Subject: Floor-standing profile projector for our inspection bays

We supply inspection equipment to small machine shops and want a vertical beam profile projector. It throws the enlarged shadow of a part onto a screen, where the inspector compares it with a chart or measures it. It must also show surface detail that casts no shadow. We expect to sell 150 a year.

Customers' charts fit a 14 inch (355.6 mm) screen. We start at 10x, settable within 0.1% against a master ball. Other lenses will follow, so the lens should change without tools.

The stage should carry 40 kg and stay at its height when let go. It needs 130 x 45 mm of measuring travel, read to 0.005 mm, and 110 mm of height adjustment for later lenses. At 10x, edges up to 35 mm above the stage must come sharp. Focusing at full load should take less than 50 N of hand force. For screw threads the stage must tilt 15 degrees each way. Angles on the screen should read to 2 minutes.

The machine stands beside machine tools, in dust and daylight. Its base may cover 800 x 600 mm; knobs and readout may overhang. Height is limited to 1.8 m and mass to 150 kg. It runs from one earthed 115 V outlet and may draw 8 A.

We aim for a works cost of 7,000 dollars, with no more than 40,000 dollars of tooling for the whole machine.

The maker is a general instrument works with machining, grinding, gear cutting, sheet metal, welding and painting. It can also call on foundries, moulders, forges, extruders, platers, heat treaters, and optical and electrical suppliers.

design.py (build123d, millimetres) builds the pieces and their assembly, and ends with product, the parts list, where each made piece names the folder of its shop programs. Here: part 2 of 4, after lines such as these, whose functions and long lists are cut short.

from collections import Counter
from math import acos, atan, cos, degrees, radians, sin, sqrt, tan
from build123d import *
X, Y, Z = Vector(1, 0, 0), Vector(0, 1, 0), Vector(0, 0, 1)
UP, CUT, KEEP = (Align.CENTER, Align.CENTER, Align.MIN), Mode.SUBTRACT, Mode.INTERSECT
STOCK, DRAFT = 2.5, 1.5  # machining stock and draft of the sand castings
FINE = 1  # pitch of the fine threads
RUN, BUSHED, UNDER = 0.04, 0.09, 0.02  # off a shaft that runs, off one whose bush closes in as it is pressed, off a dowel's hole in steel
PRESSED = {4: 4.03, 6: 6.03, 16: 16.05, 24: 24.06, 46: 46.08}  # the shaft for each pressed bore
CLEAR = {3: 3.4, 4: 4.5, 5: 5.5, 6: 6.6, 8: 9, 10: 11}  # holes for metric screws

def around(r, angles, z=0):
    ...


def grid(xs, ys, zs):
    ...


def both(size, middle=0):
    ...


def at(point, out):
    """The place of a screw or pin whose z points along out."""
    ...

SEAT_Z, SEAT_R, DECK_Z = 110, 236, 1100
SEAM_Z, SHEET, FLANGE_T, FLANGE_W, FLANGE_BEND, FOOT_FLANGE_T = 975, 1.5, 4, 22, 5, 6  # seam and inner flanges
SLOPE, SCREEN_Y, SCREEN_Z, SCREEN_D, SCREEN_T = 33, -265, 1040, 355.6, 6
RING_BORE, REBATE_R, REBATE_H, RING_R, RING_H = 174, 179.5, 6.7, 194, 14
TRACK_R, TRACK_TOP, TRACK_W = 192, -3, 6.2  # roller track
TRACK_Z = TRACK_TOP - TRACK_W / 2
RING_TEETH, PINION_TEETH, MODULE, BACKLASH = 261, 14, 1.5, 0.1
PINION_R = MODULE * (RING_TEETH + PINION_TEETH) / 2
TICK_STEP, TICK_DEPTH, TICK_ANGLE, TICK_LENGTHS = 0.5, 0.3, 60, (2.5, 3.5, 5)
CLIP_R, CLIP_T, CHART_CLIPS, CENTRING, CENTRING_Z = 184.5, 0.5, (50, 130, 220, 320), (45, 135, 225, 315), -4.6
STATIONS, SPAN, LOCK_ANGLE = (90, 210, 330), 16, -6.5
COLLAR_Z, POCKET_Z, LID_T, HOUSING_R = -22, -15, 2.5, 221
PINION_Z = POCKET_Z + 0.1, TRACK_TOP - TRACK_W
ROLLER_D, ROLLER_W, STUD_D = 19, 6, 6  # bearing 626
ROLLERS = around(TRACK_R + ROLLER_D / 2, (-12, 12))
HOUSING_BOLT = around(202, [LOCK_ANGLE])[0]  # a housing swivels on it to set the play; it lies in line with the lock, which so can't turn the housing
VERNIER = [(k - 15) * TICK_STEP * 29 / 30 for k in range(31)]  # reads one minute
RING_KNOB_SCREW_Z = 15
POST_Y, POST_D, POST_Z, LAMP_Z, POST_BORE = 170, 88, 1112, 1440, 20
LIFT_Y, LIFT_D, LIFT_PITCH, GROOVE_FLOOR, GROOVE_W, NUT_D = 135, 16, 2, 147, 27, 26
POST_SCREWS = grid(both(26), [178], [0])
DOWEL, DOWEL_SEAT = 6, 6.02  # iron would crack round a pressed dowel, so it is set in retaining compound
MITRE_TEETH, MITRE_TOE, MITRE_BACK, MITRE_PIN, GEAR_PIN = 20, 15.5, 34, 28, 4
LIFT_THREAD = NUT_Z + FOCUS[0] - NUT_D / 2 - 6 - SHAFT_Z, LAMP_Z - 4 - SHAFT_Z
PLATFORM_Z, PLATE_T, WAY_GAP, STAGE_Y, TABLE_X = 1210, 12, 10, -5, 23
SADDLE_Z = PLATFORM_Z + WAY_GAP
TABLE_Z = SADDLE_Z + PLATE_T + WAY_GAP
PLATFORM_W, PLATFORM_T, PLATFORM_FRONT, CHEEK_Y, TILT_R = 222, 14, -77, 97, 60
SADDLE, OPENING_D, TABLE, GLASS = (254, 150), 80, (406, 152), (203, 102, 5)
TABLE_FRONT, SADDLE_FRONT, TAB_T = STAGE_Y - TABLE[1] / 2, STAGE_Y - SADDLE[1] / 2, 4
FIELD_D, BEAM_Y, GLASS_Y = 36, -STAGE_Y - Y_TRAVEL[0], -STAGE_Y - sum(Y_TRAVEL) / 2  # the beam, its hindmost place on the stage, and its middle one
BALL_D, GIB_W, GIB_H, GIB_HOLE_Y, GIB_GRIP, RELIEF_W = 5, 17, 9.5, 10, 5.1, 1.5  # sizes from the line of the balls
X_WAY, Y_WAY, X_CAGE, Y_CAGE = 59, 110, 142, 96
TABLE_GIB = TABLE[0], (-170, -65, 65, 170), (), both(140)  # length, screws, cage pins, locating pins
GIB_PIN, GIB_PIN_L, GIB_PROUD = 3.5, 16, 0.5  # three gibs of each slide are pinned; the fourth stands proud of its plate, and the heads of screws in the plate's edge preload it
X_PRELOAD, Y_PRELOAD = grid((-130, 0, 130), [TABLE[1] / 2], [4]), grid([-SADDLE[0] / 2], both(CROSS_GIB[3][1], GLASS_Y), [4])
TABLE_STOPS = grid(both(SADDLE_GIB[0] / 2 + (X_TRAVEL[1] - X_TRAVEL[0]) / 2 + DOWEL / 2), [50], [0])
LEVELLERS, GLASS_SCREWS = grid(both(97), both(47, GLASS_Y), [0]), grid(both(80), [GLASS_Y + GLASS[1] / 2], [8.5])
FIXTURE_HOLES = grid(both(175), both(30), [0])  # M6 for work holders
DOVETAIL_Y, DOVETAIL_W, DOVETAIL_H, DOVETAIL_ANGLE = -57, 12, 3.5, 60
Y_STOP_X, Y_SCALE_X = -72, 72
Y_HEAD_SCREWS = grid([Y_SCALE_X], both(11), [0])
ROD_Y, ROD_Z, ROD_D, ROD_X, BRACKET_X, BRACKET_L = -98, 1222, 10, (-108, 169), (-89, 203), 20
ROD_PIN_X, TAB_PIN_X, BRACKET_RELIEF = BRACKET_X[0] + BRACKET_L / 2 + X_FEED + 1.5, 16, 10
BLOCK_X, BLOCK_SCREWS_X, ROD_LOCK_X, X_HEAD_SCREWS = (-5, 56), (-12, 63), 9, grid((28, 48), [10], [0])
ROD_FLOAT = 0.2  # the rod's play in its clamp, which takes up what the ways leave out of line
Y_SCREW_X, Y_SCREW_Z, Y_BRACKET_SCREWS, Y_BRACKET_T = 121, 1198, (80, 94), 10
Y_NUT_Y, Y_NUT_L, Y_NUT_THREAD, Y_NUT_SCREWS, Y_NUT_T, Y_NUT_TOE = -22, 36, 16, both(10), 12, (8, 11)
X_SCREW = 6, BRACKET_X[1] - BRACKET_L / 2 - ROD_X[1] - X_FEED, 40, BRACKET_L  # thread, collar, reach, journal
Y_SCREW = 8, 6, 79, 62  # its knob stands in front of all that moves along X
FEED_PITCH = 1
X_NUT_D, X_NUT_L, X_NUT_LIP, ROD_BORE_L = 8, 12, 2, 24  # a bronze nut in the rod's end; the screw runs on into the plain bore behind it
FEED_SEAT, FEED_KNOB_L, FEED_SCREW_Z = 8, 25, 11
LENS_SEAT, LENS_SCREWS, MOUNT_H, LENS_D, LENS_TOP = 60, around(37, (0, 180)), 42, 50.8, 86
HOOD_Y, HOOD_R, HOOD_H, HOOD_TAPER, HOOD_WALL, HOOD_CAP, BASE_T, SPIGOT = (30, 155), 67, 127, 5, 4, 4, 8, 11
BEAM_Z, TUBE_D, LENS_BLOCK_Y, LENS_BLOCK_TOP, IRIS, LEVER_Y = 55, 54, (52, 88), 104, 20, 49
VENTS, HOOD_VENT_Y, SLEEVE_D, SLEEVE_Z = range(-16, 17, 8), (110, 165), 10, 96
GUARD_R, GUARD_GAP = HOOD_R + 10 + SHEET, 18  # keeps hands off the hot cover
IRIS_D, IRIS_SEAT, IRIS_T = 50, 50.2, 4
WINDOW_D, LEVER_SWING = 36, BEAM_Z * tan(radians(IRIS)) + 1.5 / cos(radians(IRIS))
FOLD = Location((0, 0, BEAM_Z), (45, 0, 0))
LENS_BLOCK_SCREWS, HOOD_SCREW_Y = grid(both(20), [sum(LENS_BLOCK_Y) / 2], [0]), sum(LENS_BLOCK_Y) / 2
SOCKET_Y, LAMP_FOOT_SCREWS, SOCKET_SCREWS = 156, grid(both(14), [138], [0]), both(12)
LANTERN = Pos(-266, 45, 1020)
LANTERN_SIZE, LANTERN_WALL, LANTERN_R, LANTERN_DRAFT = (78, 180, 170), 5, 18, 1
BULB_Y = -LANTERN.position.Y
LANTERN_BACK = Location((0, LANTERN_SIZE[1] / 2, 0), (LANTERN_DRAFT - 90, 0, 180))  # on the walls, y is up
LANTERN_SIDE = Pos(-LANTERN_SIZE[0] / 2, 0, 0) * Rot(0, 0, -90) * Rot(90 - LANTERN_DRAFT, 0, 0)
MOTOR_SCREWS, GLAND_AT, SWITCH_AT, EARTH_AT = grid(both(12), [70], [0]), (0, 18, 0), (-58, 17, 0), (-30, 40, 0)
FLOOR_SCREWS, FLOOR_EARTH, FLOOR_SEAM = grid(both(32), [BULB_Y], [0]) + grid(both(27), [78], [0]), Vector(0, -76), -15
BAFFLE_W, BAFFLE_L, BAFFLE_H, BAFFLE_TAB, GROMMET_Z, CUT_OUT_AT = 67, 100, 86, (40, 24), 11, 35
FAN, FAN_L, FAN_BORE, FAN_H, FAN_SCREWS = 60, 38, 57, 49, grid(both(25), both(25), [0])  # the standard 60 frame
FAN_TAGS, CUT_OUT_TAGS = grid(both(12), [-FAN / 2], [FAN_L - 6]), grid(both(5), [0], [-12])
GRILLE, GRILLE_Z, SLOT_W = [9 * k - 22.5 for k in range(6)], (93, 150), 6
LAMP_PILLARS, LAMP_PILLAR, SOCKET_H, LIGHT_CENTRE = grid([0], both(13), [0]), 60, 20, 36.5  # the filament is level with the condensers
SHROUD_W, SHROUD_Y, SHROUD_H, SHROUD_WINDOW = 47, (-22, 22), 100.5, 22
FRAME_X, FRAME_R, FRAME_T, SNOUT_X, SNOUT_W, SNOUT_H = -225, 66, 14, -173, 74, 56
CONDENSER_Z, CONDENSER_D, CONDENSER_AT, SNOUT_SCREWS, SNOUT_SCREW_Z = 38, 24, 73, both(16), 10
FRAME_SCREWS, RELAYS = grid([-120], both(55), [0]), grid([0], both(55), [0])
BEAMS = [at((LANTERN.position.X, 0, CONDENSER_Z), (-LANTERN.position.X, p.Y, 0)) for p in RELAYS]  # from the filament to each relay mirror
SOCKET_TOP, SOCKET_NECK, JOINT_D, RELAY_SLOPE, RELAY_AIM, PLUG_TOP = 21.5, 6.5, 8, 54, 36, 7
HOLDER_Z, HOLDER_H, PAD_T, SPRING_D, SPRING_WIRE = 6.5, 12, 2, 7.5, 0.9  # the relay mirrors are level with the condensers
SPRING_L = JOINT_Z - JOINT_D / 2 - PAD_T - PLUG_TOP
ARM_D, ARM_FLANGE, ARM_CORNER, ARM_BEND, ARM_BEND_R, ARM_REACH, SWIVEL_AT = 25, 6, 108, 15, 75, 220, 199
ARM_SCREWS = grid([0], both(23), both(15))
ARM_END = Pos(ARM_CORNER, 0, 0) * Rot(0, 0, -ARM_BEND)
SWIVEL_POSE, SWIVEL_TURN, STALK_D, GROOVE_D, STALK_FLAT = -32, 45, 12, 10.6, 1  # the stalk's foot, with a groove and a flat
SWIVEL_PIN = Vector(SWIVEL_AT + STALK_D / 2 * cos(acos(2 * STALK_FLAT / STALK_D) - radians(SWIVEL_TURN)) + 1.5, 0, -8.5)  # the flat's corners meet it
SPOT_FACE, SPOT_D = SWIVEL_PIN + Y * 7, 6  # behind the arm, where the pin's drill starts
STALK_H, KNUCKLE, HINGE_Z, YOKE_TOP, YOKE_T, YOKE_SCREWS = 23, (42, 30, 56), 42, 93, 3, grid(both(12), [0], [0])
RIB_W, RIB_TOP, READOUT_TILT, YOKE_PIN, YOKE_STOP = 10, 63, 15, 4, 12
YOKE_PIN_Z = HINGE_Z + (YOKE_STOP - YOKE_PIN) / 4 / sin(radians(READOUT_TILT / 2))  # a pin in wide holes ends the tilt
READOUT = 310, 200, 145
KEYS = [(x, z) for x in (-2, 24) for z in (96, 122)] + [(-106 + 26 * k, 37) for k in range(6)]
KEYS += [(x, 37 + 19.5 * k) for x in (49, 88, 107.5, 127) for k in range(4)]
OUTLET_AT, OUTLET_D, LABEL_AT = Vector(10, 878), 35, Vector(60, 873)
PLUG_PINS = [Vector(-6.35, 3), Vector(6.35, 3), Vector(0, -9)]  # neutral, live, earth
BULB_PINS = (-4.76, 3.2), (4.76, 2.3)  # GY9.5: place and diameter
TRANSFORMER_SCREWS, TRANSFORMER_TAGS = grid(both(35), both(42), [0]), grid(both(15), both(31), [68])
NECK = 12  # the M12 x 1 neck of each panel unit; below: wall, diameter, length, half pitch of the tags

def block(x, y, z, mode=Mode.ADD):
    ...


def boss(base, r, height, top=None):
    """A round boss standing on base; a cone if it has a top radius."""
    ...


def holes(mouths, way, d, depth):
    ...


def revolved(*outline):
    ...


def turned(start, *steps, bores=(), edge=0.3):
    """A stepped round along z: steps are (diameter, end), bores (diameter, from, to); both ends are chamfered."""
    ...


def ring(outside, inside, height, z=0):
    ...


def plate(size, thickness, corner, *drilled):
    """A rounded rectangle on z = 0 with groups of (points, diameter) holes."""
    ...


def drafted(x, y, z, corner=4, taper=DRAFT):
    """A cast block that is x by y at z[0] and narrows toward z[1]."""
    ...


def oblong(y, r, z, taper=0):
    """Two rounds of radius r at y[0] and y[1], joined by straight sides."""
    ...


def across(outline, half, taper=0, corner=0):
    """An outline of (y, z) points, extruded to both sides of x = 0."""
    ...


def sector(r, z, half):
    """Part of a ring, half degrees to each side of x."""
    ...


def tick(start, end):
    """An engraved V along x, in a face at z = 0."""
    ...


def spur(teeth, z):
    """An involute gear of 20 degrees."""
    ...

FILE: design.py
def make_table():
    floor, lean = PLATE_T - DOVETAIL_H, DOVETAIL_H / tan(radians(DOVETAIL_ANGLE))
    with BuildPart() as table:
        block(both(TABLE[0] / 2), (-TABLE[1] / 2, TABLE[1] / 2 - GIB_PROUD), (0, PLATE_T))
        with BuildSketch(Plane.XY.offset(PLATE_T)), Locations((0, GLASS_Y + 1)):  # the glass is pushed against the front wall
            Rectangle(GLASS[0] + 2, GLASS[1] + 2)
            with GridLocations(GLASS[0] - 3, GLASS[1] - 3, 2, 2):
                Circle(4.5)
        extrude(amount=-GLASS[2] - 1, mode=CUT)
        add(Pos(0, GLASS_Y, 0) * plate((GLASS[0] - 12, GLASS[1] - 12), PLATE_T, 12), mode=CUT)
        half = DOVETAIL_W / 2
        add(Pos(0, DOVETAIL_Y, 0) * across([(-half, floor), (half, floor), (half - lean, PLATE_T), (lean - half, PLATE_T)], TABLE[0]), mode=CUT)  # for fixtures
        holes(LEVELLERS, Z, 4, PLATE_T)
        holes(FIXTURE_HOLES, Z, 6, PLATE_T)
        holes(grid(TABLE_GIB[1], both(X_WAY + GIB_HOLE_Y), [0]), Z, 4, 9.5)
        holes(grid(TABLE_GIB[3], [-X_WAY - GIB_HOLE_Y], [0]), Z, GIB_PIN, 8)
        holes(X_PRELOAD, -Y, 5, 14)
        holes(GLASS_SCREWS, Y, 3, 20)
        holes(TABLE_STOPS, Z, DOWEL_SEAT, 8)
        holes(grid([x - TABLE_X for x in BRACKET_X], [-TABLE[1] / 2], [PLATE_T / 2]), Y, 4, 11)
        holes(grid([x - TABLE_X + TAB_PIN_X for x in BRACKET_X], [-TABLE[1] / 2], [PLATE_T / 2]), Y, 4, 10)
    return table.part


def make_rod_bracket():
    back, top = TABLE_FRONT - ROD_Y, TABLE_Z - ROD_Z
    with BuildPart() as bracket:
        block(both(BRACKET_L / 2), (back - TAB_T, back), (0, top))
        block((-BRACKET_L / 2, TAB_PIN_X + 6), (back - TAB_T, back), (top, top + PLATE_T))
        fillet(bracket.edges().filter_by(Axis.Y).sort_by_distance((BRACKET_L / 2, back - 1, top))[0], 6.5)
        block(both(BRACKET_L / 2), (-11, back), (-10, top - 0.5))
        block(both(BRACKET_L), (BRACKET_RELIEF, back), (-10, SADDLE_Z - ROD_Z), CUT)  # passes over the platform's gibs
        holes([(-BRACKET_L / 2, 0, 0)], X, ROD_D, BRACKET_L)
        holes([(0, back, top + PLATE_T / 2)], -Y, CLEAR[4], TAB_T)
        holes([(TAB_PIN_X, back, top + PLATE_T / 2)], -Y, 4, TAB_T)  # a pin takes the feed's thrust
    return bracket.part


def make_rod_clamp():
    back, level = SADDLE_FRONT - ROD_Y, SADDLE_Z + PLATE_T / 2 - ROD_Z
    with BuildPart() as clamp:
        block(BLOCK_X, (-12, back), both(10))
        block((BLOCK_SCREWS_X[0] - 6, BLOCK_SCREWS_X[1] + 6), (back - 6, back), both(10))
        holes([(BLOCK_X[0], 0, 0)], X, ROD_D + ROD_FLOAT, BLOCK_X[1] - BLOCK_X[0])
        holes(grid(BLOCK_SCREWS_X, [back], [level]), -Y, CLEAR[4], 6)
        holes([(ROD_LOCK_X, 0, 0)], -Y, 5, 12)
        holes([p - Z * 10 for p in X_HEAD_SCREWS], Z, CLEAR[3], 20)
        holes([p - Z * 10 for p in X_HEAD_SCREWS], Z, 6.5, 5)
    return clamp.part


def make_feed_rod():
    with BuildPart() as rod:
        boss((0, 0, ROD_X[0]), (ROD_D - RUN) / 2, ROD_X[1] - X_NUT_LIP - ROD_X[0])
        holes([(0, 0, ROD_X[1] - X_NUT_LIP)], -Z, X_NUT_D, ROD_BORE_L)
        holes([(-10, 0, ROD_PIN_X)], X, 3, 20)
    return rod.part


def blank_x_nut():
    return turned(-X_NUT_L, (X_NUT_D - RUN, -X_NUT_LIP), (ROD_D - RUN, 0))


def make_x_nut():  # tapped through, and set in retaining compound
    with BuildPart() as nut:
        add(blank_x_nut())
        holes([(0, 0, 0)], -Z, X_SCREW[0], X_NUT_L)
    return nut.part


def feed_screw(d, collar, reach, journal):
    """Fine thread, thrust collar, journal and knob seat; z = 0 is the collar's bearing face."""
    seat = journal + 0.1
    with BuildPart() as screw:
        add(turned(-reach, (d, -collar - 2), (d - 1.4, -collar), (16, 0), (ROD_D - RUN, seat), (FEED_SEAT - RUN, seat + FEED_KNOB_L - 1), edge=0.7))
        block((FEED_SEAT / 2 - 1, 10), both(10), both(4, seat + FEED_SCREW_Z), CUT)
    return screw.part


def make_x_screw():
    return feed_screw(*X_SCREW)


def make_y_screw():
    return feed_screw(*Y_SCREW)


def make_feed_knob():
    with BuildPart() as knob:
        add(turned(0, (22, FEED_KNOB_L), bores=[(FEED_SEAT, 0, FEED_KNOB_L)], edge=1))
        holes([(0, 0, FEED_SCREW_Z)], X, 4, 15)
    return knob.part


def make_y_bracket():
    level, length = PLATFORM_Z - PLATFORM_T / 2 - Y_SCREW_Z, Y_SCREW[3]
    screws = grid([x - Y_SCREW_X for x in Y_BRACKET_SCREWS], [0], [level])
    with BuildPart() as bracket:
        block(both(11), (-length, 0), both(11))
        block((screws[0].X - 8, 0), (-Y_BRACKET_T, 0), both(11))
        fillet(bracket.edges().filter_by(Axis.Z).sort_by_distance((-11, -Y_BRACKET_T, 0))[0], 6.5)
        block((-Y_SCREW_X, -11), (-length, 0), (-11, level - PLATFORM_T / 2), CUT)
        holes([(0, 0, 0)], -Y, ROD_D, length)
        holes(screws, -Y, CLEAR[5], Y_BRACKET_T)
    return bracket.part


def make_y_nut():  # its toe reaches under the saddle's gib
    end, level = SADDLE[0] / 2 - Y_SCREW_X, SADDLE_Z + PLATE_T / 2 - Y_SCREW_Z
    with BuildPart() as nut:
        block((end, end + Y_NUT_T), both(Y_NUT_L / 2), (-10, level + PLATE_T / 2))
        block((-Y_NUT_TOE[0], end), both(Y_NUT_L / 2), (-10, Y_NUT_TOE[1]))
        holes([(0, -Y_NUT_L / 2, 0)], Y, Y_SCREW[0], Y_NUT_THREAD)
        holes([(0, Y_NUT_L / 2, 0)], -Y, Y_SCREW[0] + 0.5, Y_NUT_L - Y_NUT_THREAD)
        holes(grid([end], Y_NUT_SCREWS, [level]), X, CLEAR[5], Y_NUT_T)
    return nut.part


# Lens and lamphouse
def blank_lens_mount():
    r = (LENS_SEAT - RUN) / 2
    return revolved((23, -6), (r - 0.5, -6), (r, -5.5), (r, 0), (42, 0), (42, 6), (31, 6), (28, MOUNT_H), (23, MOUNT_H))


def make_lens_mount():
    with BuildPart() as mount:
        add(blank_lens_mount())
        holes(LENS_SCREWS, Z, CLEAR[4], 6)
    return mount.part


def make_lens_barrel():
    return turned(MOUNT_H - 12, (PRESSED[46], MOUNT_H), (LENS_D, LENS_TOP), bores=[(38, 0, LENS_TOP), (42, LENS_TOP - 30, LENS_TOP)], edge=0.6)


def make_lamp_base():
    with BuildPart() as base:
        add([oblong(HOOD_Y, HOOD_R, (0, BASE_T)), oblong(HOOD_Y, HOOD_R - HOOD_WALL - 1.5, (0, SPIGOT))])
        holes([(0, 0, 0)], Z, TUBE_D, SPIGOT)
        holes([(0, -TUBE_D / 2 + 1, BASE_T / 2)], -Y, 4, 20)
        holes(POST_SCREWS, Z, CLEAR[8], SPIGOT)
        holes([(0, POST_Y, 0)], Z, 14, SPIGOT)
        holes(LAMP_FOOT_SCREWS, Z, 4, SPIGOT)
        holes(LENS_BLOCK_SCREWS, Z, CLEAR[4], SPIGOT)
        holes(LENS_BLOCK_SCREWS, Z, 8, 4.5)
        holes(grid(both(51), range(70, 146, 15), [0]), Z, 11, SPIGOT)  # air inlets
        add(Pos(0, LEVER_Y, 0) * Rot(0, 0, 90) * oblong(both(LEVER_SWING - 2.5), 2.5, (0, SPIGOT)), mode=CUT)
    return base.part


def hood_form(inset):
    with BuildPart() as form:
        add(oblong(HOOD_Y, HOOD_R + STOCK * tan(radians(HOOD_TAPER)) - inset, (-STOCK, HOOD_H - inset), HOOD_TAPER))
        fillet(form.edges().group_by(Axis.Z)[-1], 30 - inset)
    return form.part


def cast_lamp_cover():
    with BuildPart() as cover:
        add([hood_form(0), oblong((HOOD_Y[1] - 35, HOOD_Y[1]), 35, (HOOD_H - 3, HOOD_H + HOOD_CAP + STOCK), 40)])
        add(hood_form(HOOD_WALL), mode=CUT)
    return cover.part


def make_lamp_cover():
    with BuildPart() as cover:
        add(cast_lamp_cover())
        block(both(100), (-100, 300), (0, HOOD_H + HOOD_CAP), KEEP)
        holes([(0, HOOD_SCREW_Y, HOOD_H)], -Z, CLEAR[5], HOOD_WALL)
        with Locations(*grid(VENTS, [0], [0])):  # air outlets
            add(oblong(HOOD_VENT_Y, 2.25, (HOOD_H - 10, HOOD_H + 10)), mode=CUT)
    return cover.part


def make_cover_sleeve():  # stands in a seat of the lens block and takes the pull of the cover's screw
    length = BASE_T + HOOD_H - HOOD_WALL - SLEEVE_Z  # without the shims that suit it to each casting
    return turned(0, (SLEEVE_D, length), bores=[(CLEAR[5], 0, length)])


def make_guard_spacer():
    return turned(0, (14, GUARD_GAP), bores=[(CLEAR[5], 0, GUARD_GAP)])

def make_lamp_guard():  # a rolled band with a welded roof
    top = HOOD_H + GUARD_GAP + SHEET
    with BuildPart() as guard:
        add(oblong(HOOD_Y, GUARD_R, (0, top)))
        add(oblong(HOOD_Y, GUARD_R - SHEET, (0, top - SHEET)), mode=CUT)
        for z in (16, 68), (76, 128):
            for y in range(36, 150, 12):
                block(both(100), both(SLOT_W / 2, y), z, CUT)
            for x in range(-48, 49, 12):
                block(both(SLOT_W / 2, x), (-100, 300), z, CUT)
        for x in range(-60, 61, 12):
            for y in (-5, 45), (95, 185):
                block(both(SLOT_W / 2, x), y, (top - SHEET, top), CUT)
        holes([(0, HOOD_SCREW_Y, 0)], Z, CLEAR[5], top)
    return guard.part


def blank_lens_tube():
    return turned(-20, (62, 0), (TUBE_D - RUN, BEAM_Z + TUBE_D / 2 + 1), bores=[(44, -20, 90), (50, -20, -8)], edge=0.6)


def make_lens_tube():
    with BuildPart() as tube:
        add(blank_lens_tube())
        split(bisect_by=Plane(FOLD), keep=Keep.BOTTOM)
        holes([(0, 0, BEAM_Z)], Y, WINDOW_D, TUBE_D)
    return tube.part


def make_lens_block():
    front, back = LENS_BLOCK_Y
    with BuildPart() as holder:
        block(both(36), LENS_BLOCK_Y, (SPIGOT, LENS_BLOCK_TOP))
        for x in both(38):  # cooling fins
            for z in range(BEAM_Z - 30, BEAM_Z + 31, 15):
                with BuildSketch(Plane.XZ.offset(-front)), Locations((x, z)):
                    SlotOverall(18, 9)
                extrude(amount=front - back, mode=CUT)
        holes([(0, front, BEAM_Z)], Y, 38, back - front)
        holes([(0, front, BEAM_Z)], Y, IRIS_SEAT, IRIS_T)
        holes([(0, back, BEAM_Z)], -Y, 42, 13)
        holes([p + Z * SPIGOT for p in LENS_BLOCK_SCREWS], Z, 4, 13)
        holes([(0, HOOD_SCREW_Y, SLEEVE_Z)], Z, SLEEVE_D + 0.1, LENS_BLOCK_TOP - SLEEVE_Z)
        holes([(0, HOOD_SCREW_Y, SLEEVE_Z)], -Z, 5, 15)
    return holder.part


def make_lamp_bracket():
    top = BEAM_Z - SPIGOT + 14
    with BuildPart() as bracket:
        with BuildSketch(Plane.YZ) as side:
            Polygon((-26, 0), (SHEET, 0), (SHEET, top), (0, top), (0, SHEET), (-26, SHEET), align=None)
            fillet(side.vertices().sort_by_distance((SHEET, 0))[0], 2 * SHEET)
            fillet(side.vertices().sort_by_distance((-0.2, SHEET + 0.2))[0], SHEET)
        extrude(amount=21, both=True)
        holes([p - Y * SOCKET_Y for p in LAMP_FOOT_SCREWS], Z, CLEAR[4], SHEET)
        holes(grid(SOCKET_SCREWS, [0], [BEAM_Z - SPIGOT]), Y, CLEAR[3], SHEET)
    return bracket.part

# Surface illuminator
def lantern_form(inset, low=-STOCK):
    (w, l, h), grow = LANTERN_SIZE, -low * tan(radians(LANTERN_DRAFT)) - inset
    with BuildPart() as form:
        add(drafted(both(w / 2 + grow), both(l / 2 + grow), (low, h - inset), LANTERN_R + grow, LANTERN_DRAFT))
        fillet(form.edges().group_by(Axis.Z)[-1], 14 - inset)
    return form.part


def cast_illuminator_housing():
    face = FRAME_X - LANTERN.position.X
    with BuildPart() as room:
        add(lantern_form(LANTERN_WALL))
        for p in FLOOR_SCREWS:
            add(Pos(p - Z * STOCK) * Cone(6, 6.5, 18, align=UP, mode=Mode.PRIVATE), mode=CUT)
    with BuildPart() as housing:
        add([lantern_form(0), drafted((15, face + STOCK + 1.6), both(SNOUT_W / 2, BULB_Y), (-STOCK, DECK_Z + SNOUT_H - LANTERN.position.Z), 4, LANTERN_DRAFT)])
        add(room.part, mode=CUT)
    return housing.part


def make_illuminator_housing():
    face, deck = FRAME_X - LANTERN.position.X, DECK_Z - LANTERN.position.Z
    with BuildPart() as housing:
        add(cast_illuminator_housing())
        block((-100, face), both(100), (0, 200), KEEP)
        holes(grid([face], both(11.5, BULB_Y), [deck + CONDENSER_Z]), -X, 20, 16)
        holes(grid([face], [BULB_Y + y for y in SNOUT_SCREWS], [deck + SNOUT_SCREW_Z]), -X, 6, 12)
        holes(FLOOR_SCREWS, Z, 4, 18)
        with Locations(*grid(GRILLE, [LANTERN_SIZE[1] / 2], [0])):  # air outlets
            add(Rot(90, 0, 0) * oblong(GRILLE_Z, SLOT_W / 2, (0, 14)), mode=CUT)
        with Locations(LANTERN_BACK):
            holes(MOTOR_SCREWS, -Z, CLEAR[4], LANTERN_WALL + 1)
            holes([GLAND_AT], -Z, 12, LANTERN_WALL + 1)
        with Locations(LANTERN_SIDE):
            holes([SWITCH_AT], -Z, NECK + 0.3, LANTERN_WALL + 1)
            holes([EARTH_AT], -Z, CLEAR[4], LANTERN_WALL + 1)
    return housing.part


def lantern_floor(y):
    """The part of the housing's floor that lies between two y."""
    with BuildPart() as floor:
        add(plate(LANTERN_SIZE[:2], SHEET, LANTERN_R, (FLOOR_SCREWS, CLEAR[4])))
        block(both(50), y, (0, SHEET), KEEP)
    return floor.part


def make_lamp_plate():
    with BuildPart() as floor:
        add(lantern_floor((-100, FLOOR_SEAM)))
        holes([p + Y * BULB_Y for p in LAMP_PILLARS], Z, CLEAR[3], SHEET)
        holes([FLOOR_EARTH], Z, CLEAR[4], SHEET)
    return floor.part


def channel(plane, width, depth, half):
    """A U of sheet, extruded to both sides of the plane; its back lies along x, and its legs rise along y."""
    with BuildPart() as bent:
        for inset, mode in (0, Mode.ADD), (SHEET, CUT):
            with BuildSketch(plane) as side:
                with Locations((0, inset)):
                    Rectangle(width - 2 * inset, depth, align=(Align.CENTER, Align.MIN))
                fillet(side.vertices().group_by(Axis.Y)[0], 2 * SHEET - inset)
            extrude(amount=half, both=True, mode=mode)
    return bent.part


def make_baffle():
    """Parts the fan's intake from lamp and outlet; y is up, and its tab lies on the back wall at z = 0."""
    front, (tab_w, tab_h) = -BAFFLE_L, BAFFLE_TAB
    with BuildPart() as baffle:
        add(channel(Plane((0, BAFFLE_H, front / 2), Z, X), BAFFLE_L, BAFFLE_H - 2.5, BAFFLE_W))
        block(both(BAFFLE_W), (0, BAFFLE_H - tab_h), (-10, 0), CUT)
        for side in -1, 1:
            block((side * tab_w / 2, side * BAFFLE_W), (0, BAFFLE_H), (-2 * SHEET - 1, 0), CUT)
        add(Rot(-90, 0, 0) * drafted(both(BAFFLE_W / 2), (-2, 2 * BAFFLE_L), (0, BAFFLE_H + 1), LANTERN_R - LANTERN_WALL + 1, LANTERN_DRAFT), mode=KEEP)  # follows the walls within 0.5
        holes(MOTOR_SCREWS, -Z, CLEAR[4], SHEET)
        holes([(0, BAFFLE_H, -CUT_OUT_AT)], -Y, CLEAR[4], SHEET)
        holes([(0, FAN_H, front)], Z, FAN_BORE, SHEET)
        holes([p + (0, FAN_H, front) for p in FAN_SCREWS], Z, CLEAR[4], SHEET)
        holes([(0, GROMMET_Z, front)], Z, 10.3, SHEET)
    return baffle.part


def make_shroud():  # a bright box, open to the back, that keeps the bulb's radiant heat off the housing
    (front, back), corner = SHROUD_Y, 2 * SHEET + 1.5
    with BuildPart() as shroud:
        add(channel(Plane((0, front, SHROUD_H / 2), X, Z), SHROUD_W, back - front, SHROUD_H / 2 - corner))
        add(channel(Plane((0, front, SHROUD_H / 2), Z, -X), SHROUD_H, back - front, SHROUD_W / 2 - corner))
        holes([(0, 0, SHEET + SOCKET_H + LIGHT_CENTRE)], X, SHROUD_WINDOW, SHROUD_W)
        holes(LAMP_PILLARS, Z, CLEAR[3], SHEET)
    return shroud.part


def make_guard():
    with BuildPart() as guard:
        add(lantern_floor((FLOOR_SEAM + 0.5, 100)))
        with Locations(*grid(range(-27, 28, 9), [0], [0])):
            add(oblong((-5, 66), SLOT_W / 2, (0, SHEET)), mode=CUT)
    return guard.part


def cast_illuminator_frame():
    left = FRAME_X - STOCK - 1
    with BuildPart() as frame:
        add(Rot(0, 0, -90) * oblong((left - 100, 0), FRAME_R, (-STOCK, FRAME_T), DRAFT))
        add(drafted((left, 100), both(FRAME_R + 5), (-STOCK, FRAME_T)), mode=KEEP)
        add(Pos(0, 0, FRAME_T - STOCK) * Rot(0, 180, 90) * oblong((SNOUT_X - 100, 0), 44.5, (-STOCK, FRAME_T), DRAFT) & drafted((SNOUT_X, 100), both(60), (FRAME_T, -STOCK)), mode=CUT)
        snout = drafted((left + 0.5, SNOUT_X + STOCK), both(SNOUT_W / 2), (-STOCK, SNOUT_H), 5)
        add(snout.fillet(3, snout.edges().group_by(Axis.Z)[-1]))
        for p in RELAYS:
            boss(p + Z * (FRAME_T - 1), 10, SOCKET_TOP + STOCK - FRAME_T + 1, 9)
    return frame.part


def make_illuminator_frame():
    with BuildPart() as frame:
        add(cast_illuminator_frame())
        block((FRAME_X, 100), both(100), (0, 100), KEEP)
        add(Pos(SNOUT_X + 9, 0, 0) * plate((20, SNOUT_W + 14), SNOUT_H, 6.5), mode=CUT)
        with Locations(*BEAMS):
            holes([(0, 0, 0)], Z, CONDENSER_D, 110)
        holes(grid([FRAME_X], SNOUT_SCREWS, [SNOUT_SCREW_Z]), X, CLEAR[6], 60)
        holes(FRAME_SCREWS, Z, CLEAR[6], FRAME_T)
        holes(RELAYS, Z, SOCKET_NECK, 30)
        holes(RELAYS, Z, 8.5, SOCKET_TOP)
        holes(RELAYS, Z, 10, PLUG_TOP + 3)
    return frame.part


def make_condenser_tube():
    return turned(0, (PRESSED[CONDENSER_D], 50), bores=[(18, 0, 50), (21, 0, 9)], edge=0.4)


def make_ball_rod():
    with BuildPart() as rod:
        with BuildSketch(Plane.XZ):
            Circle(JOINT_D / 2)
            Rectangle(PRESSED[4], HOLDER_Z + 6, align=(Align.CENTER, Align.MIN))
            split(bisect_by=Plane.YZ)
        revolve(axis=Axis.Z)
    return rod.part


def make_pressure_pad():
    return revolved((0, 0), (4.1, 0), (4.1, PAD_T), (0, PAD_T))


def make_relay_spring():
    return ring(SPRING_D, SPRING_D - 2 * SPRING_WIRE, SPRING_L)


def make_mirror_holder():
    with BuildPart() as holder:
        boss((0, 0, 0), 8, 2 * HOLDER_H)
        split(bisect_by=Plane(Location((0, 0, HOLDER_H), (0, -RELAY_SLOPE, 0))), keep=Keep.BOTTOM)
        holes([(0, 0, 0)], Z, 4, 7)
    return holder.part


# Protractor
def make_ring():
    step = round(1 / TICK_STEP)
    ticks = [tick(RING_R - length, RING_R + 1) for length in TICK_LENGTHS]
    with BuildPart() as wheel:
        add(revolved((RING_BORE, -RING_H), (TRACK_R, -RING_H), (TRACK_R, TRACK_TOP), (RING_R, TRACK_TOP), (RING_R, 0), (REBATE_R, 0), (REBATE_R, -REBATE_H), (RING_BORE, -REBATE_H)))
        holes(around(CLIP_R, CHART_CLIPS + STATIONS), -Z, 3, RING_H)
        with PolarLocations(REBATE_R - 1, len(CENTRING), CENTRING[0]):
            holes([Z * CENTRING_Z], X, 3, RING_R - REBATE_R)
        add(spur(RING_TEETH, (-RING_H, TRACK_TOP - TRACK_W)) - turned(-2 * RING_H, (2 * TRACK_R, 0)), clean=False)
        add([Rot(0, 0, k * TICK_STEP) * ticks[(k % step == 0) + (k % (5 * step) == 0)] for k in range(360 * step)], mode=CUT, clean=False)
    return wheel.part


def make_screen_gasket():
    return ring(2 * REBATE_R - 1, 2 * RING_BORE, 1)


def make_roller_housing():
    with BuildPart() as housing:
        add([sector((RING_R + 4, HOUSING_R), (COLLAR_Z, -LID_T), SPAN), sector((TRACK_R, HOUSING_R), (COLLAR_Z, POCKET_Z), SPAN)])
        holes([p + Z * POCKET_Z for p in ROLLERS], Z, ROLLER_D + 2, 20)
        holes(ROLLERS, -Z, STUD_D, 30)
        holes([HOUSING_BOLT], -Z, CLEAR[5], 30)
        holes([HOUSING_BOLT + Z * POCKET_Z], Z, 14, 20)
    return housing.part


def make_drive_housing():
    with BuildPart() as housing:
        add(make_roller_housing())
        holes([(PINION_R, 0, POCKET_Z)], Z, MODULE * PINION_TEETH + 4, 20)
        holes([(PINION_R, 0, 0)], -Z, STUD_D, 30)
        with Locations(Rot(0, 0, LOCK_ANGLE)):
            holes([(RING_R, 0, TRACK_Z)], X, 5, 30)
    return housing.part


def make_roller_stud():
    return turned(COLLAR_Z + 0.5, (PRESSED[STUD_D], POCKET_Z), (8, TRACK_Z - ROLLER_W / 2), (STUD_D + 0.006, -LID_T), bores=[(3, -LID_T - 8, 0)])


def make_housing_cover():
    with BuildPart() as cover:
        add(sector((RING_R + 0.4, HOUSING_R), (-LID_T, 0), SPAN))
        holes(ROLLERS, -Z, CLEAR[3], LID_T)
    return cover.part


def make_vernier():
    with BuildPart() as vernier:
        add(make_housing_cover())
        with Locations(*(Rot(0, 0, a) for a in VERNIER)):
            add(tick(RING_R, RING_R + 5), mode=CUT)
    return vernier.part


def make_drive_cover():
    with BuildPart() as cover:
        add(make_housing_cover())
        holes([(PINION_R, 0, 0)], -Z, STUD_D, LID_T)
    return cover.part


def blank_pinion():
    return turned(COLLAR_Z + 0.5, (STUD_D - RUN, PINION_Z[0]), (MODULE * (PINION_TEETH + 2), PINION_Z[1]), (10, -LID_T - 0.1), (STUD_D - RUN, 21))


def make_pinion():
    with BuildPart() as pinion:
        add(blank_pinion())
        block(both(15), both(15), PINION_Z, CUT)
        add(spur(PINION_TEETH, PINION_Z))
        block((STUD_D / 2 - 0.6, 5), both(5), both(3, RING_KNOB_SCREW_Z), CUT)
    return pinion.part


def make_ring_knob():
    with BuildPart() as knob:
        add(turned(0.3, (14, 10), (34, 22), bores=[(STUD_D, 0, 22)], edge=1.5))
        holes([(0, 0, RING_KNOB_SCREW_Z)], X, 4, 20)
    return knob.part


def make_chart_clip():
    return plate((10, 32), CLIP_T, 4, ([(0, -11)], CLEAR[3]))


def make_glass_clip():
    with BuildPart() as clip:
        add(sector((RING_BORE, CLIP_R + 4.5), (0, CLIP_T), 7.5))
        holes([(CLIP_R, 0, 0)], Z, CLEAR[3], CLIP_T)
    return clip.part


# Readout arm
def make_arm():
    with BuildPart() as arm:
        with BuildLine():
            FilletPolyline((ARM_FLANGE, 0), (ARM_CORNER, 0), (ARM_END * Pos(ARM_REACH, 0, 0)).position, radius=ARM_BEND_R)
        with BuildSketch(Plane.YZ.offset(ARM_FLANGE)):
            Circle(ARM_D / 2)
        sweep()
        with Locations(ARM_END):
            holes([(SWIVEL_AT, 0, -ARM_D)], Z, STALK_D, 2 * ARM_D)
            holes([(SWIVEL_AT, 0, 0)], X, 6, ARM_REACH - SWIVEL_AT)  # the swivel's pinch screw
            holes([SPOT_FACE], Y, SPOT_D, ARM_D)
            holes([SPOT_FACE], -Y, 3, ARM_D)
    return arm.part


def make_arm_flange():
    return plate((48, 64), ARM_FLANGE, 5, ([(p.Z, p.Y) for p in ARM_SCREWS], CLEAR[6]))


def blank_stalk():
    r, (low, high) = (STALK_D - RUN) / 2, both(3.1, -ARM_D / 2)
    return revolved((0, -24), (r - 0.5, -24), (r, -23.5), (r, low), (GROOVE_D / 2, low), (GROOVE_D / 2, high), (r, high), (r, 0), (7.5, 0), (10, STALK_H), (3.3, STALK_H),
                    (3.3, STALK_H + 2), (4, STALK_H + 2), (4, STALK_H + 9.3), (3.3, STALK_H + 10), (0, STALK_H + 10))


def make_stalk():
    with BuildPart() as stalk:
        add(blank_stalk())
        block((STALK_FLAT, STALK_D), both(STALK_D), (-ARM_D, SWIVEL_PIN.Z - ARM_D / 2 + 3), CUT)
    return stalk.part


def make_knuckle():
    with BuildPart() as knuckle:
        Box(*KNUCKLE, align=UP)
        Box(RIB_W, KNUCKLE[1], RIB_TOP, align=UP)
        holes([(0, 0, 0)], Z, 8, 13)
        holes([(-KNUCKLE[0] / 2, 0, HINGE_Z - STALK_H)], X, CLEAR[6], KNUCKLE[0])
        holes([(-KNUCKLE[0] / 2, 0, YOKE_PIN_Z - STALK_H)], X, YOKE_PIN, KNUCKLE[0])
    return knuckle.part


def make_yoke():
    half, low = KNUCKLE[0] / 2, HINGE_Z - 14
    with BuildPart() as yoke:
        for grow, mode in (YOKE_T, Mode.ADD), (0, CUT):
            with BuildSketch(Plane.XZ) as side:
                with Locations((0, low)):
                    Rectangle(2 * (half + grow), YOKE_TOP - YOKE_T + grow - low, align=(Align.CENTER, Align.MIN))
                fillet(side.vertices().group_by(Axis.Y)[-1], YOKE_T + grow)
            extrude(amount=18, both=True, mode=mode)
        holes([(-30, 0, HINGE_Z)], X, CLEAR[6], 60)
        holes([(-30, 0, YOKE_PIN_Z)], X, YOKE_STOP, 60)
        holes([p + Z * YOKE_TOP for p in YOKE_SCREWS], -Z, CLEAR[5], YOKE_T)
    return yoke.part


# Bought parts
def fastener(name):
    """A standard screw, nut or pin by its name."""
    norm, size = name.split()
    d, length = map(float, (size.lstrip("M") + "x0").split("x")[:2])
    key = {3: 2, 4: 2.5, 5: 3, 6: 4, 8: 5, 10: 6}.get(d)
    if norm == "ISO2338":
        return turned(0, (d, length), edge=d / 10)
    if norm == "ISO4032":
        return nut(d, *{3: (5.5, 2.4), 4: (7, 3.2)}[d])
    if norm == "ISO7040":
        return nut(d, 10, 5.2) + ring(9, d, 1.8, 5.2)
    with BuildPart() as part:
        r, top = {"ISO4762": ({3: 2.75, 4: 3.5, 5: 4.25, 6: 5, 8: 6.5, 10: 8}[d], d), "ISO7380": ({6: 5.25}.get(d, 0.95 * d), 0.55 * d), "ISO4026": (0, 0)}[norm]
        head = {"ISO4762": [(r, 0), (r, 0.9 * top), (0.9 * r, top)], "ISO7380": [(r, 0), (r, 0.15 * top), (0.8 * r, 0.65 * top), (0.45 * r, top)], "ISO4026": []}[norm]
        add(revolved((0, -length), (0.4 * d, -length), (d / 2, 0.1 * d - length), (d / 2, 0), *head, (0, top)))
        with BuildSketch(Plane.XY.offset(top)):
            RegularPolygon(key * {"ISO4762": 0.6, "ISO7380": 0.5, "ISO4026": 0.4}[norm], 6, major_radius=False)
        extrude(amount=-0.4 * d, mode=CUT)
    return part.part


def make_mitre_gear():
    """Module 2; the apex is the origin."""
    flank, toe, pitch = [(-2.8, 1.8), (-1.7, 1.8), (0, 1.5), (2, 0.65)], 0.72, MITRE_TEETH
    heel = [Vector(pitch + h / sqrt(2), way * w, h / sqrt(2) - pitch) for way in (-1, 1) for h, w in flank[::-way]]
    tooth = Solid.make_loft([Wire.make_polygon([p * f for p in heel]) for f in (1, toe)], ruled=True)
    with BuildPart() as gear:
        add(revolved((6, -MITRE_TOE), (13.1, -MITRE_TOE), (18.4, -21.8), (17.2, -23), (12, -23), (12, 1 - MITRE_BACK), (7.75, 1 - MITRE_BACK), (7.75, -MITRE_BACK), (6, -MITRE_BACK)))
        with PolarLocations(0, MITRE_TEETH):
            add(tooth)
        holes([(-15, 0, -MITRE_PIN)], X, GEAR_PIN, 30)
    return gear.part

def make_cage(length, balls):
    with BuildPart() as cage:
        Box(length, 1, 7)
        with GridLocations((length - 8) / (balls - 1), 0, balls, 1):
            Sphere(BALL_D / 2, rotation=(90, 0, 0))
    return cage.part


def make_screen():
    with BuildPart() as screen:
        Cylinder(SCREEN_D / 2, SCREEN_T, align=UP)
        with Locations((0, 0, SCREEN_T)), PolarLocations(0, 2, angular_range=180):  # crosslines
            Box(2 * RING_BORE - 4, 0.3, 0.2, mode=CUT)
    return screen.part


def make_x_scale():
    back, screws = TABLE_FRONT - TAB_T, grid(BRACKET_X, [TABLE_FRONT - TAB_T], [PLATE_T / 2])
    with BuildPart() as scale:
        block((BRACKET_X[0] - 9, BRACKET_X[1] + 9), (back - 16, back), (0, 20))
        holes(screws, -Y, CLEAR[4], 16)
        holes([p - Y * 13 for p in screws], -Y, 9, 16)
    return scale.part


def make_x_head():
    front = TABLE_FRONT - TAB_T - 16.5 - ROD_Y
    with BuildPart() as head:
        block((19, 88), (front - 6, 14), (10, TABLE_Z - ROD_Z - 1))
        block((19, 88), (front - 6, front), (10, 37))
        holes([p + Z * 10 for p in X_HEAD_SCREWS], Z, 3, 7)
    return head.part


def make_y_head():
    with BuildPart() as head:
        block(both(7, Y_SCALE_X), both(16), (0, 7.5))
        holes(Y_HEAD_SCREWS, Z, CLEAR[3], 8)
        holes([p + Z * 4 for p in Y_HEAD_SCREWS], Z, 6, 8)
    return head.part


def keys(grow, start, end):
    """The keys and display windows of the readout, between two y."""
    with BuildPart() as faces:
        with BuildSketch(Plane.XZ.offset(-start)):
            for places, w, h in (KEYS, 12, 12), ([(107.5, 122)], 25, 15), ([(24, 132)], 3, 3), ([(-68, 96), (-68, 122)], 106, 15):
                with Locations(*places):
                    Rectangle(w + grow, h + grow)
        extrude(amount=start - end)
    return faces.part


def readout_slice(y):
    with BuildPart() as body:
        block(both(READOUT[0] / 2), y, (0, READOUT[2]))
        fillet(body.edges().filter_by(Axis.Y).group_by(Axis.Z)[-1], 10)
    return body.part


def make_readout():
    front = -READOUT[1] / 2
    with BuildPart() as case:
        add(readout_slice((front + 4, -front)))
        block(both(140), (front, front + 5), (25, 135), CUT)
        holes(YOKE_SCREWS, Z, 5, 10)
        for p in grid(both(READOUT[0] / 2), (-5, 50), [9]):  # the heads of the case's screws
            boss(at(p, (p.X, 0, 0)), 4, 2, 2.5)
    return case.part

def make_readout_panel():
    front = -READOUT[1] / 2
    return readout_slice((front, front + 4)) - keys(0.4, front, front + 4)


def make_readout_keys():
    front = -READOUT[1] / 2
    with BuildPart() as pad:
        add(keys(0, front - 1, front + 4))
        block(both(139), (front + 4, front + 5), (26, 134))
    return pad.part


def lens(d, edge, crown):
    with BuildPart() as glass:
        with BuildSketch(Plane.XZ):
            with BuildLine():
                Polyline((d / 2 - 2, edge), (d / 2, edge), (d / 2, 0), (0, 0), (0, edge + crown))
                TangentArc((0, edge + crown), (d / 2 - 2, edge), tangent=X)
            make_face()
        revolve(axis=Axis.Z)
    return glass.part


def make_fold_mirror():
    with BuildPart() as glass:
        with BuildSketch():
            Ellipse(TUBE_D / 2, TUBE_D / sqrt(2))
        extrude(amount=3)
    return glass.part


def make_iris_lever():
    with BuildPart() as lever:
        add(ring(IRIS_D, 30, 5.8))
        with Locations(at((0, -20, LENS_BLOCK_Y[0] - LEVER_Y - 0.2), -Y)):
            Cylinder(1.5, BEAM_Z - 8, align=UP)
    return lever.part


def tagged(body, tags, way=-Z):
    """A unit with its terminal tags."""
    with BuildPart() as unit:
        add(body)
        with Locations(*(at(p, way) for p in tags)):
            Box(4, 0.8, 12)
    return unit.part


def make_profile_socket():
    with BuildPart() as socket:
        add(plate((34, 16), 12, 7, (grid(SOCKET_SCREWS, [0], [0]), 3), (grid(both(2.65), [0], [0]), 1.5)))
    return tagged(socket.part, grid(both(5), [8], [6]), Y)


def make_profile_bulb():
    with BuildPart() as bulb:
        add(revolved((0, 0), (7, 0), (7, 14), (16, 22), (23, 34), (25.4, 44), (25.4, 46), (0, 46)))
        for x in both(2.65):
            boss((x, 0, -6), 0.75, 6)
    return bulb.part


def make_surface_socket():
    with BuildPart() as socket:
        add(turned(0, (36, SOCKET_H)))
        holes(LAMP_PILLARS, Z, 3, 10)
        for x, d in BULB_PINS:
            holes([(x, 0, SOCKET_H)], -Z, d, 10)
    return tagged(socket.part, around(18, (70, 110), 8), Y)


def make_surface_bulb():
    with BuildPart() as bulb:
        add([plate((28, 14), 12, 3), turned(12, (19, 68), edge=5)])
        for x, d in BULB_PINS:
            boss((x, 0, -8), d / 2, 8)
    return bulb.part


def pillar(d, flats, length):
    """A hexagon with a tapped foot at z = 0 and a stud on top."""
    with BuildPart() as part:
        with BuildSketch():
            RegularPolygon(flats / 2, 6, major_radius=False)
        extrude(amount=length)
        boss((0, 0, length), d / 2, 8)
        holes([(0, 0, 0)], Z, d, 10)
    return part.part


def make_toggle():
    with BuildPart() as lever:
        Sphere(4 - RUN)
        boss((0, 0, 0), 1.5, 16, 2.5)
    return lever.part


def make_fan_motor():
    with BuildPart() as motor:
        add(plate((FAN, FAN), FAN_L, 4, ([(0, 0)], FAN_BORE), (FAN_SCREWS, 4)))
        boss((0, 0, 0), 14, 14)
        with PolarLocations(21, 4):
            Box(16, 2, 4, align=UP)
        holes([(0, 0, 2)], Z, 5, 12)
    return tagged(motor.part, FAN_TAGS, -Y)


def make_fan():
    with BuildPart() as fan:
        add(turned(3, (5 - RUN, 14.5), (28, FAN_L - 2)))
        with Locations((0, 0, 25)), PolarLocations(20, 5):
            Box(14, 18, 1, rotation=(45, 0, 0))
    return fan.part


def make_cut_out():
    return tagged(turned(-12, (16, 0), (4, 7)), CUT_OUT_TAGS)


def make_terminal_boot():
    with BuildPart() as boot:
        Box(7, 4, 14, align=UP)
        Box(4, 0.76, 14, align=UP, mode=CUT)
    return boot.part


def unit_tags(unit, out=0):
    wall, _, length, pitch = unit
    return grid(both(pitch), [0], [-wall - length - out])


def panel_unit(unit, *outside, bores=()):
    """A round unit behind a panel."""
    wall, d, length, _ = unit
    return tagged(turned(-wall - length, (d, -wall), (NECK, 5), *outside, bores=bores), unit_tags(unit))


def nut(d, flats, height):
    with BuildPart() as part:
        with BuildSketch():
            RegularPolygon(flats / 2, 6, major_radius=False)
            Circle(d / 2, mode=CUT)
        extrude(amount=height)
    return part.part


def make_outlet():  # NEMA 5-15R
    with BuildPart() as outlet:
        add(turned(-26, (OUTLET_D - 0.4, 1.5)))
        add(Pos(0, 0, -SHEET - 1.5) * plate((20, 72), 1.5, 4, (grid([0], both(30), [0]), CLEAR[3])))
        for p in PLUG_PINS[:2]:
            block(both(0.78, p.X), both(3.2, p.Y), (-16, 2), CUT)
        holes([PLUG_PINS[2] + Z * 2], -Z, 4.76, 24)
    return tagged(outlet.part, [p - Z * 26 for p in PLUG_PINS])


def make_plug():  # NEMA 5-15P, angled
    with BuildPart() as plug:
        add(turned(0, (32, 9), edge=2))
        for p in PLUG_PINS[:2]:
            block(both(0.8, p.X), both(3.2, p.Y), (-16, 0))
        boss(PLUG_PINS[2] - Z * 21, 2.4, 21)
    return plug.part


def make_cable_clamp():
    with BuildPart() as clamp:
        block(both(10), (0, 16), both(5))
        holes([(0, 8, -5)], Z, 11, 10)
    return clamp.part


def make_transformer():
    with BuildPart() as transformer:
        add(plate((90, 100), 2, 4, (TRANSFORMER_SCREWS, CLEAR[4])))
        block(both(48), both(26), (2, 84))
        block(both(30), both(36), (18, 68))
    return tagged(transformer.part, TRANSFORMER_TAGS, Z)


IRON, ALLOY, A356, STEEL, DC01 = "cast iron", "aluminium 6061-T6", "aluminium A356", "mild steel S235", "steel DC01"
FREE, C45, O1, BRONZE, BRASS, SPRING = "free-cutting steel 11SMnPb30", "steel C45", "tool steel O1", "phosphor bronze", "brass C360", "stainless spring steel 301"
GREY, BLACK, BLACKED, BRIGHT, ANODISED = "#b4b6b4 paint", "black paint", "blackened steel", "steel", "black anodised"
MADE = {
    "Foot": (IRON, GREY), "Mat": ("rubber NBR", "black rubber"), "Shell": (DC01, GREY), "Foot flange": (STEEL, GREY), "Top flange": (STEEL, GREY),
    "Bottom plate": (DC01, BLACK), "Top": (IRON, GREY), "Switch plate": (DC01, BLACK), "Fuse label": ("aluminium 5052-H32", "dark grey paint"),
    "Post": (C45, BLACKED), "Sliding clamp": (IRON, GREY), "Clamp pad": (BRONZE, "bronze"), "Key pad": (BRONZE, "bronze"), "Lift nut": (BRONZE, "bronze"), "Lift screw": (C45, BRIGHT),
    "Gear bracket": (ALLOY, "aluminium"), "Bush": (BRONZE, "bronze"), "Collar": (FREE, BLACKED), "Thrust collar": (FREE, BLACKED), "Focus shaft": (C45, BRIGHT), "Handwheel": (A356, GREY),
    "Handle": ("acetal (POM)", "dark grey plastic"), "Pointer": (DC01, BLACKED),
    "Hanger": (IRON, BLACK), "Mirror post": (FREE, BLACKED), "Mirror mount": (DC01, BLACK), "Spacer": (ALLOY, "aluminium"), "Mirror clip": (SPRING, "stainless steel"), "Felt pad": ("felt", "dark grey felt"),
    "Platform": (IRON, GREY), "Saddle": (IRON, BLACKED), "Table": (IRON, BLACKED), "Table gib": (O1, BLACKED), "Saddle gib": (O1, BLACKED), "Cross gib": (O1, BRIGHT),
    "Rod bracket": (IRON, BLACKED), "Rod clamp": (IRON, BLACKED), "Feed rod": (C45, BRIGHT), "X screw": (FREE, BLACKED), "Y screw": (FREE, BLACKED),
    "Feed knob": (ALLOY, ANODISED), "Y bracket": (IRON, BLACKED), "X nut": (BRONZE, "bronze"), "Y nut": (BRONZE, "bronze"),
    "Lens mount": (ALLOY, "aluminium"), "Lens barrel": (ALLOY, ANODISED), "Lamp base": (ALLOY, GREY), "Lamp cover": (A356, GREY), "Cover sleeve": (ALLOY, "aluminium"), "Guard spacer": (FREE, BLACKED), "Lamp guard": (DC01, GREY),
    "Lens tube": (ALLOY, GREY), "Lens block": (ALLOY, ANODISED), "Lamp bracket": (DC01, "zinc steel"),
    "Illuminator housing": (A356, GREY), "Illuminator frame": (A356, GREY), "Lamp plate": (DC01, BLACK), "Guard": (DC01, BLACK), "Nameplate": ("aluminium 5052-H32", BLACK),
    "Condenser tube": (ALLOY, ANODISED), "Ball rod": (FREE, BLACKED), "Pressure pad": (BRASS, "brass"), "Relay spring": ("spring steel", BRIGHT),
    "Mirror holder": (ALLOY, ANODISED), "Shroud": ("aluminium 5052-H32", "aluminium"), "Baffle": ("aluminium 5052-H32", "aluminium"),
    "Ring": (ALLOY, "aluminium"), "Screen gasket": ("cork", "cork"), "Roller housing": (ALLOY, GREY), "Drive housing": (ALLOY, GREY), "Roller stud": (FREE, BRIGHT),
    "Housing cover": (ALLOY, GREY), "Vernier": (ALLOY, "aluminium"), "Drive cover": (ALLOY, GREY), "Pinion": (BRASS, "brass"), "Ring knob": (ALLOY, ANODISED),
    "Chart clip": (SPRING, "stainless steel"), "Glass clip": (SPRING, "stainless steel"),
    "Arm": (STEEL, GREY), "Arm flange": (STEEL, GREY), "Stalk": (FREE, BLACKED), "Knuckle": (ALLOY, ANODISED), "Yoke": (STEEL, GREY),
}
STANDARD = {  # the set screws of shafts and knobs, the fan's screws, the handle's stud and the stalk go in with locking compound
    "Foot screw": "ISO4762 M6x20", "Top screw": "ISO4762 M6x16", "Bottom screw": "ISO7380 M5x12", "Panel screw": "ISO7380 M3x6", "Outlet screw": "ISO7380 M3x6",
    "Plate nut": "ISO4032 M3", "Transformer screw": "ISO7380 M4x8", "Transformer nut": "ISO4032 M4", "Earth screw": "ISO7380 M4x16", "Earth nut": "ISO4032 M4",
    "Post screw": "ISO4762 M10x70", "Focus pin": "ISO2338 10x20", "Stop pin": "ISO2338 6x16", "Bracket screw": "ISO4762 M6x20", "Collar screw": "ISO4026 M5x6",
    "Wheel screw": "ISO4026 M6x10", "Nut screw": "ISO4026 M6x10", "Pointer screw": "ISO7380 M3x6", "Pinch screw": "ISO4762 M8x35", "Pivot screw": "ISO4762 M8x12", "Mirror screw": "ISO7380 M3x18",
    "Gib screw": "ISO4762 M4x12", "Y head screw": "ISO4762 M3x10", "X head screw": "ISO4762 M3x20", "Scale screw": "ISO4762 M4x25",
    "Rod clamp screw": "ISO4762 M4x12", "Y nut screw": "ISO4762 M5x20", "Y bracket screw": "ISO4762 M5x20", "Knob screw": "ISO4026 M4x8",
    "Base screw": "ISO4762 M8x25", "Tube screw": "ISO4026 M4x10", "Block screw": "ISO4762 M4x16", "Lamp foot screw": "ISO7380 M4x8", "Socket screw": "ISO7380 M3x8", "Cover screw": "ISO4762 M5x70",
    "Snout screw": "ISO4762 M6x60", "Frame screw": "ISO7380 M6x25", "Floor screw": "ISO7380 M4x12", "Motor screw": "ISO7380 M4x12", "Baffle nut": "ISO4032 M4", "Fan screw": "ISO7380 M4x8", "Relay plug": "ISO4026 M10x6",
    "Housing bolt": "ISO4762 M5x16", "Stud screw": "ISO7380 M3x8", "Ring knob screw": "ISO4026 M4x12",
    "Arm screw": "ISO4762 M6x16", "Yoke screw": "ISO7380 M5x10", "Yoke bolt": "ISO4762 M6x60", "Yoke nut": "ISO7040 M6",
}


def thread(d, pitch, start, end, male=True):
    return {"male": male, "d": d, "pitch": pitch, "from": list(start), "to": list(end)}


THREADS = {  # between made pieces
    "Lift screw": [thread(LIFT_D, LIFT_PITCH, Z * LIFT_THREAD[0], Z * LIFT_THREAD[1])], "Lift nut": [thread(LIFT_D, LIFT_PITCH, X * -NUT_D / 2, X * NUT_D / 2, False)],
    "X screw": [thread(X_SCREW[0], FEED_PITCH, Z * -X_SCREW[2], Z * (-X_SCREW[1] - 2))], "X nut": [thread(X_SCREW[0], FEED_PITCH, Z * -X_NUT_L, Z * 0, False)],
    "Y screw": [thread(Y_SCREW[0], FEED_PITCH, Z * -Y_SCREW[2], Z * (-Y_SCREW[1] - 2))], "Y nut": [thread(Y_SCREW[0], FEED_PITCH, Y * -Y_NUT_L / 2, Y * (Y_NUT_THREAD - Y_NUT_L / 2), False)],
    "Stalk": [thread(8, FINE, Z * (STALK_H + 2), Z * (STALK_H + 10))], "Knuckle": [thread(8, FINE, Z * 0, Z * 12, False)],
}
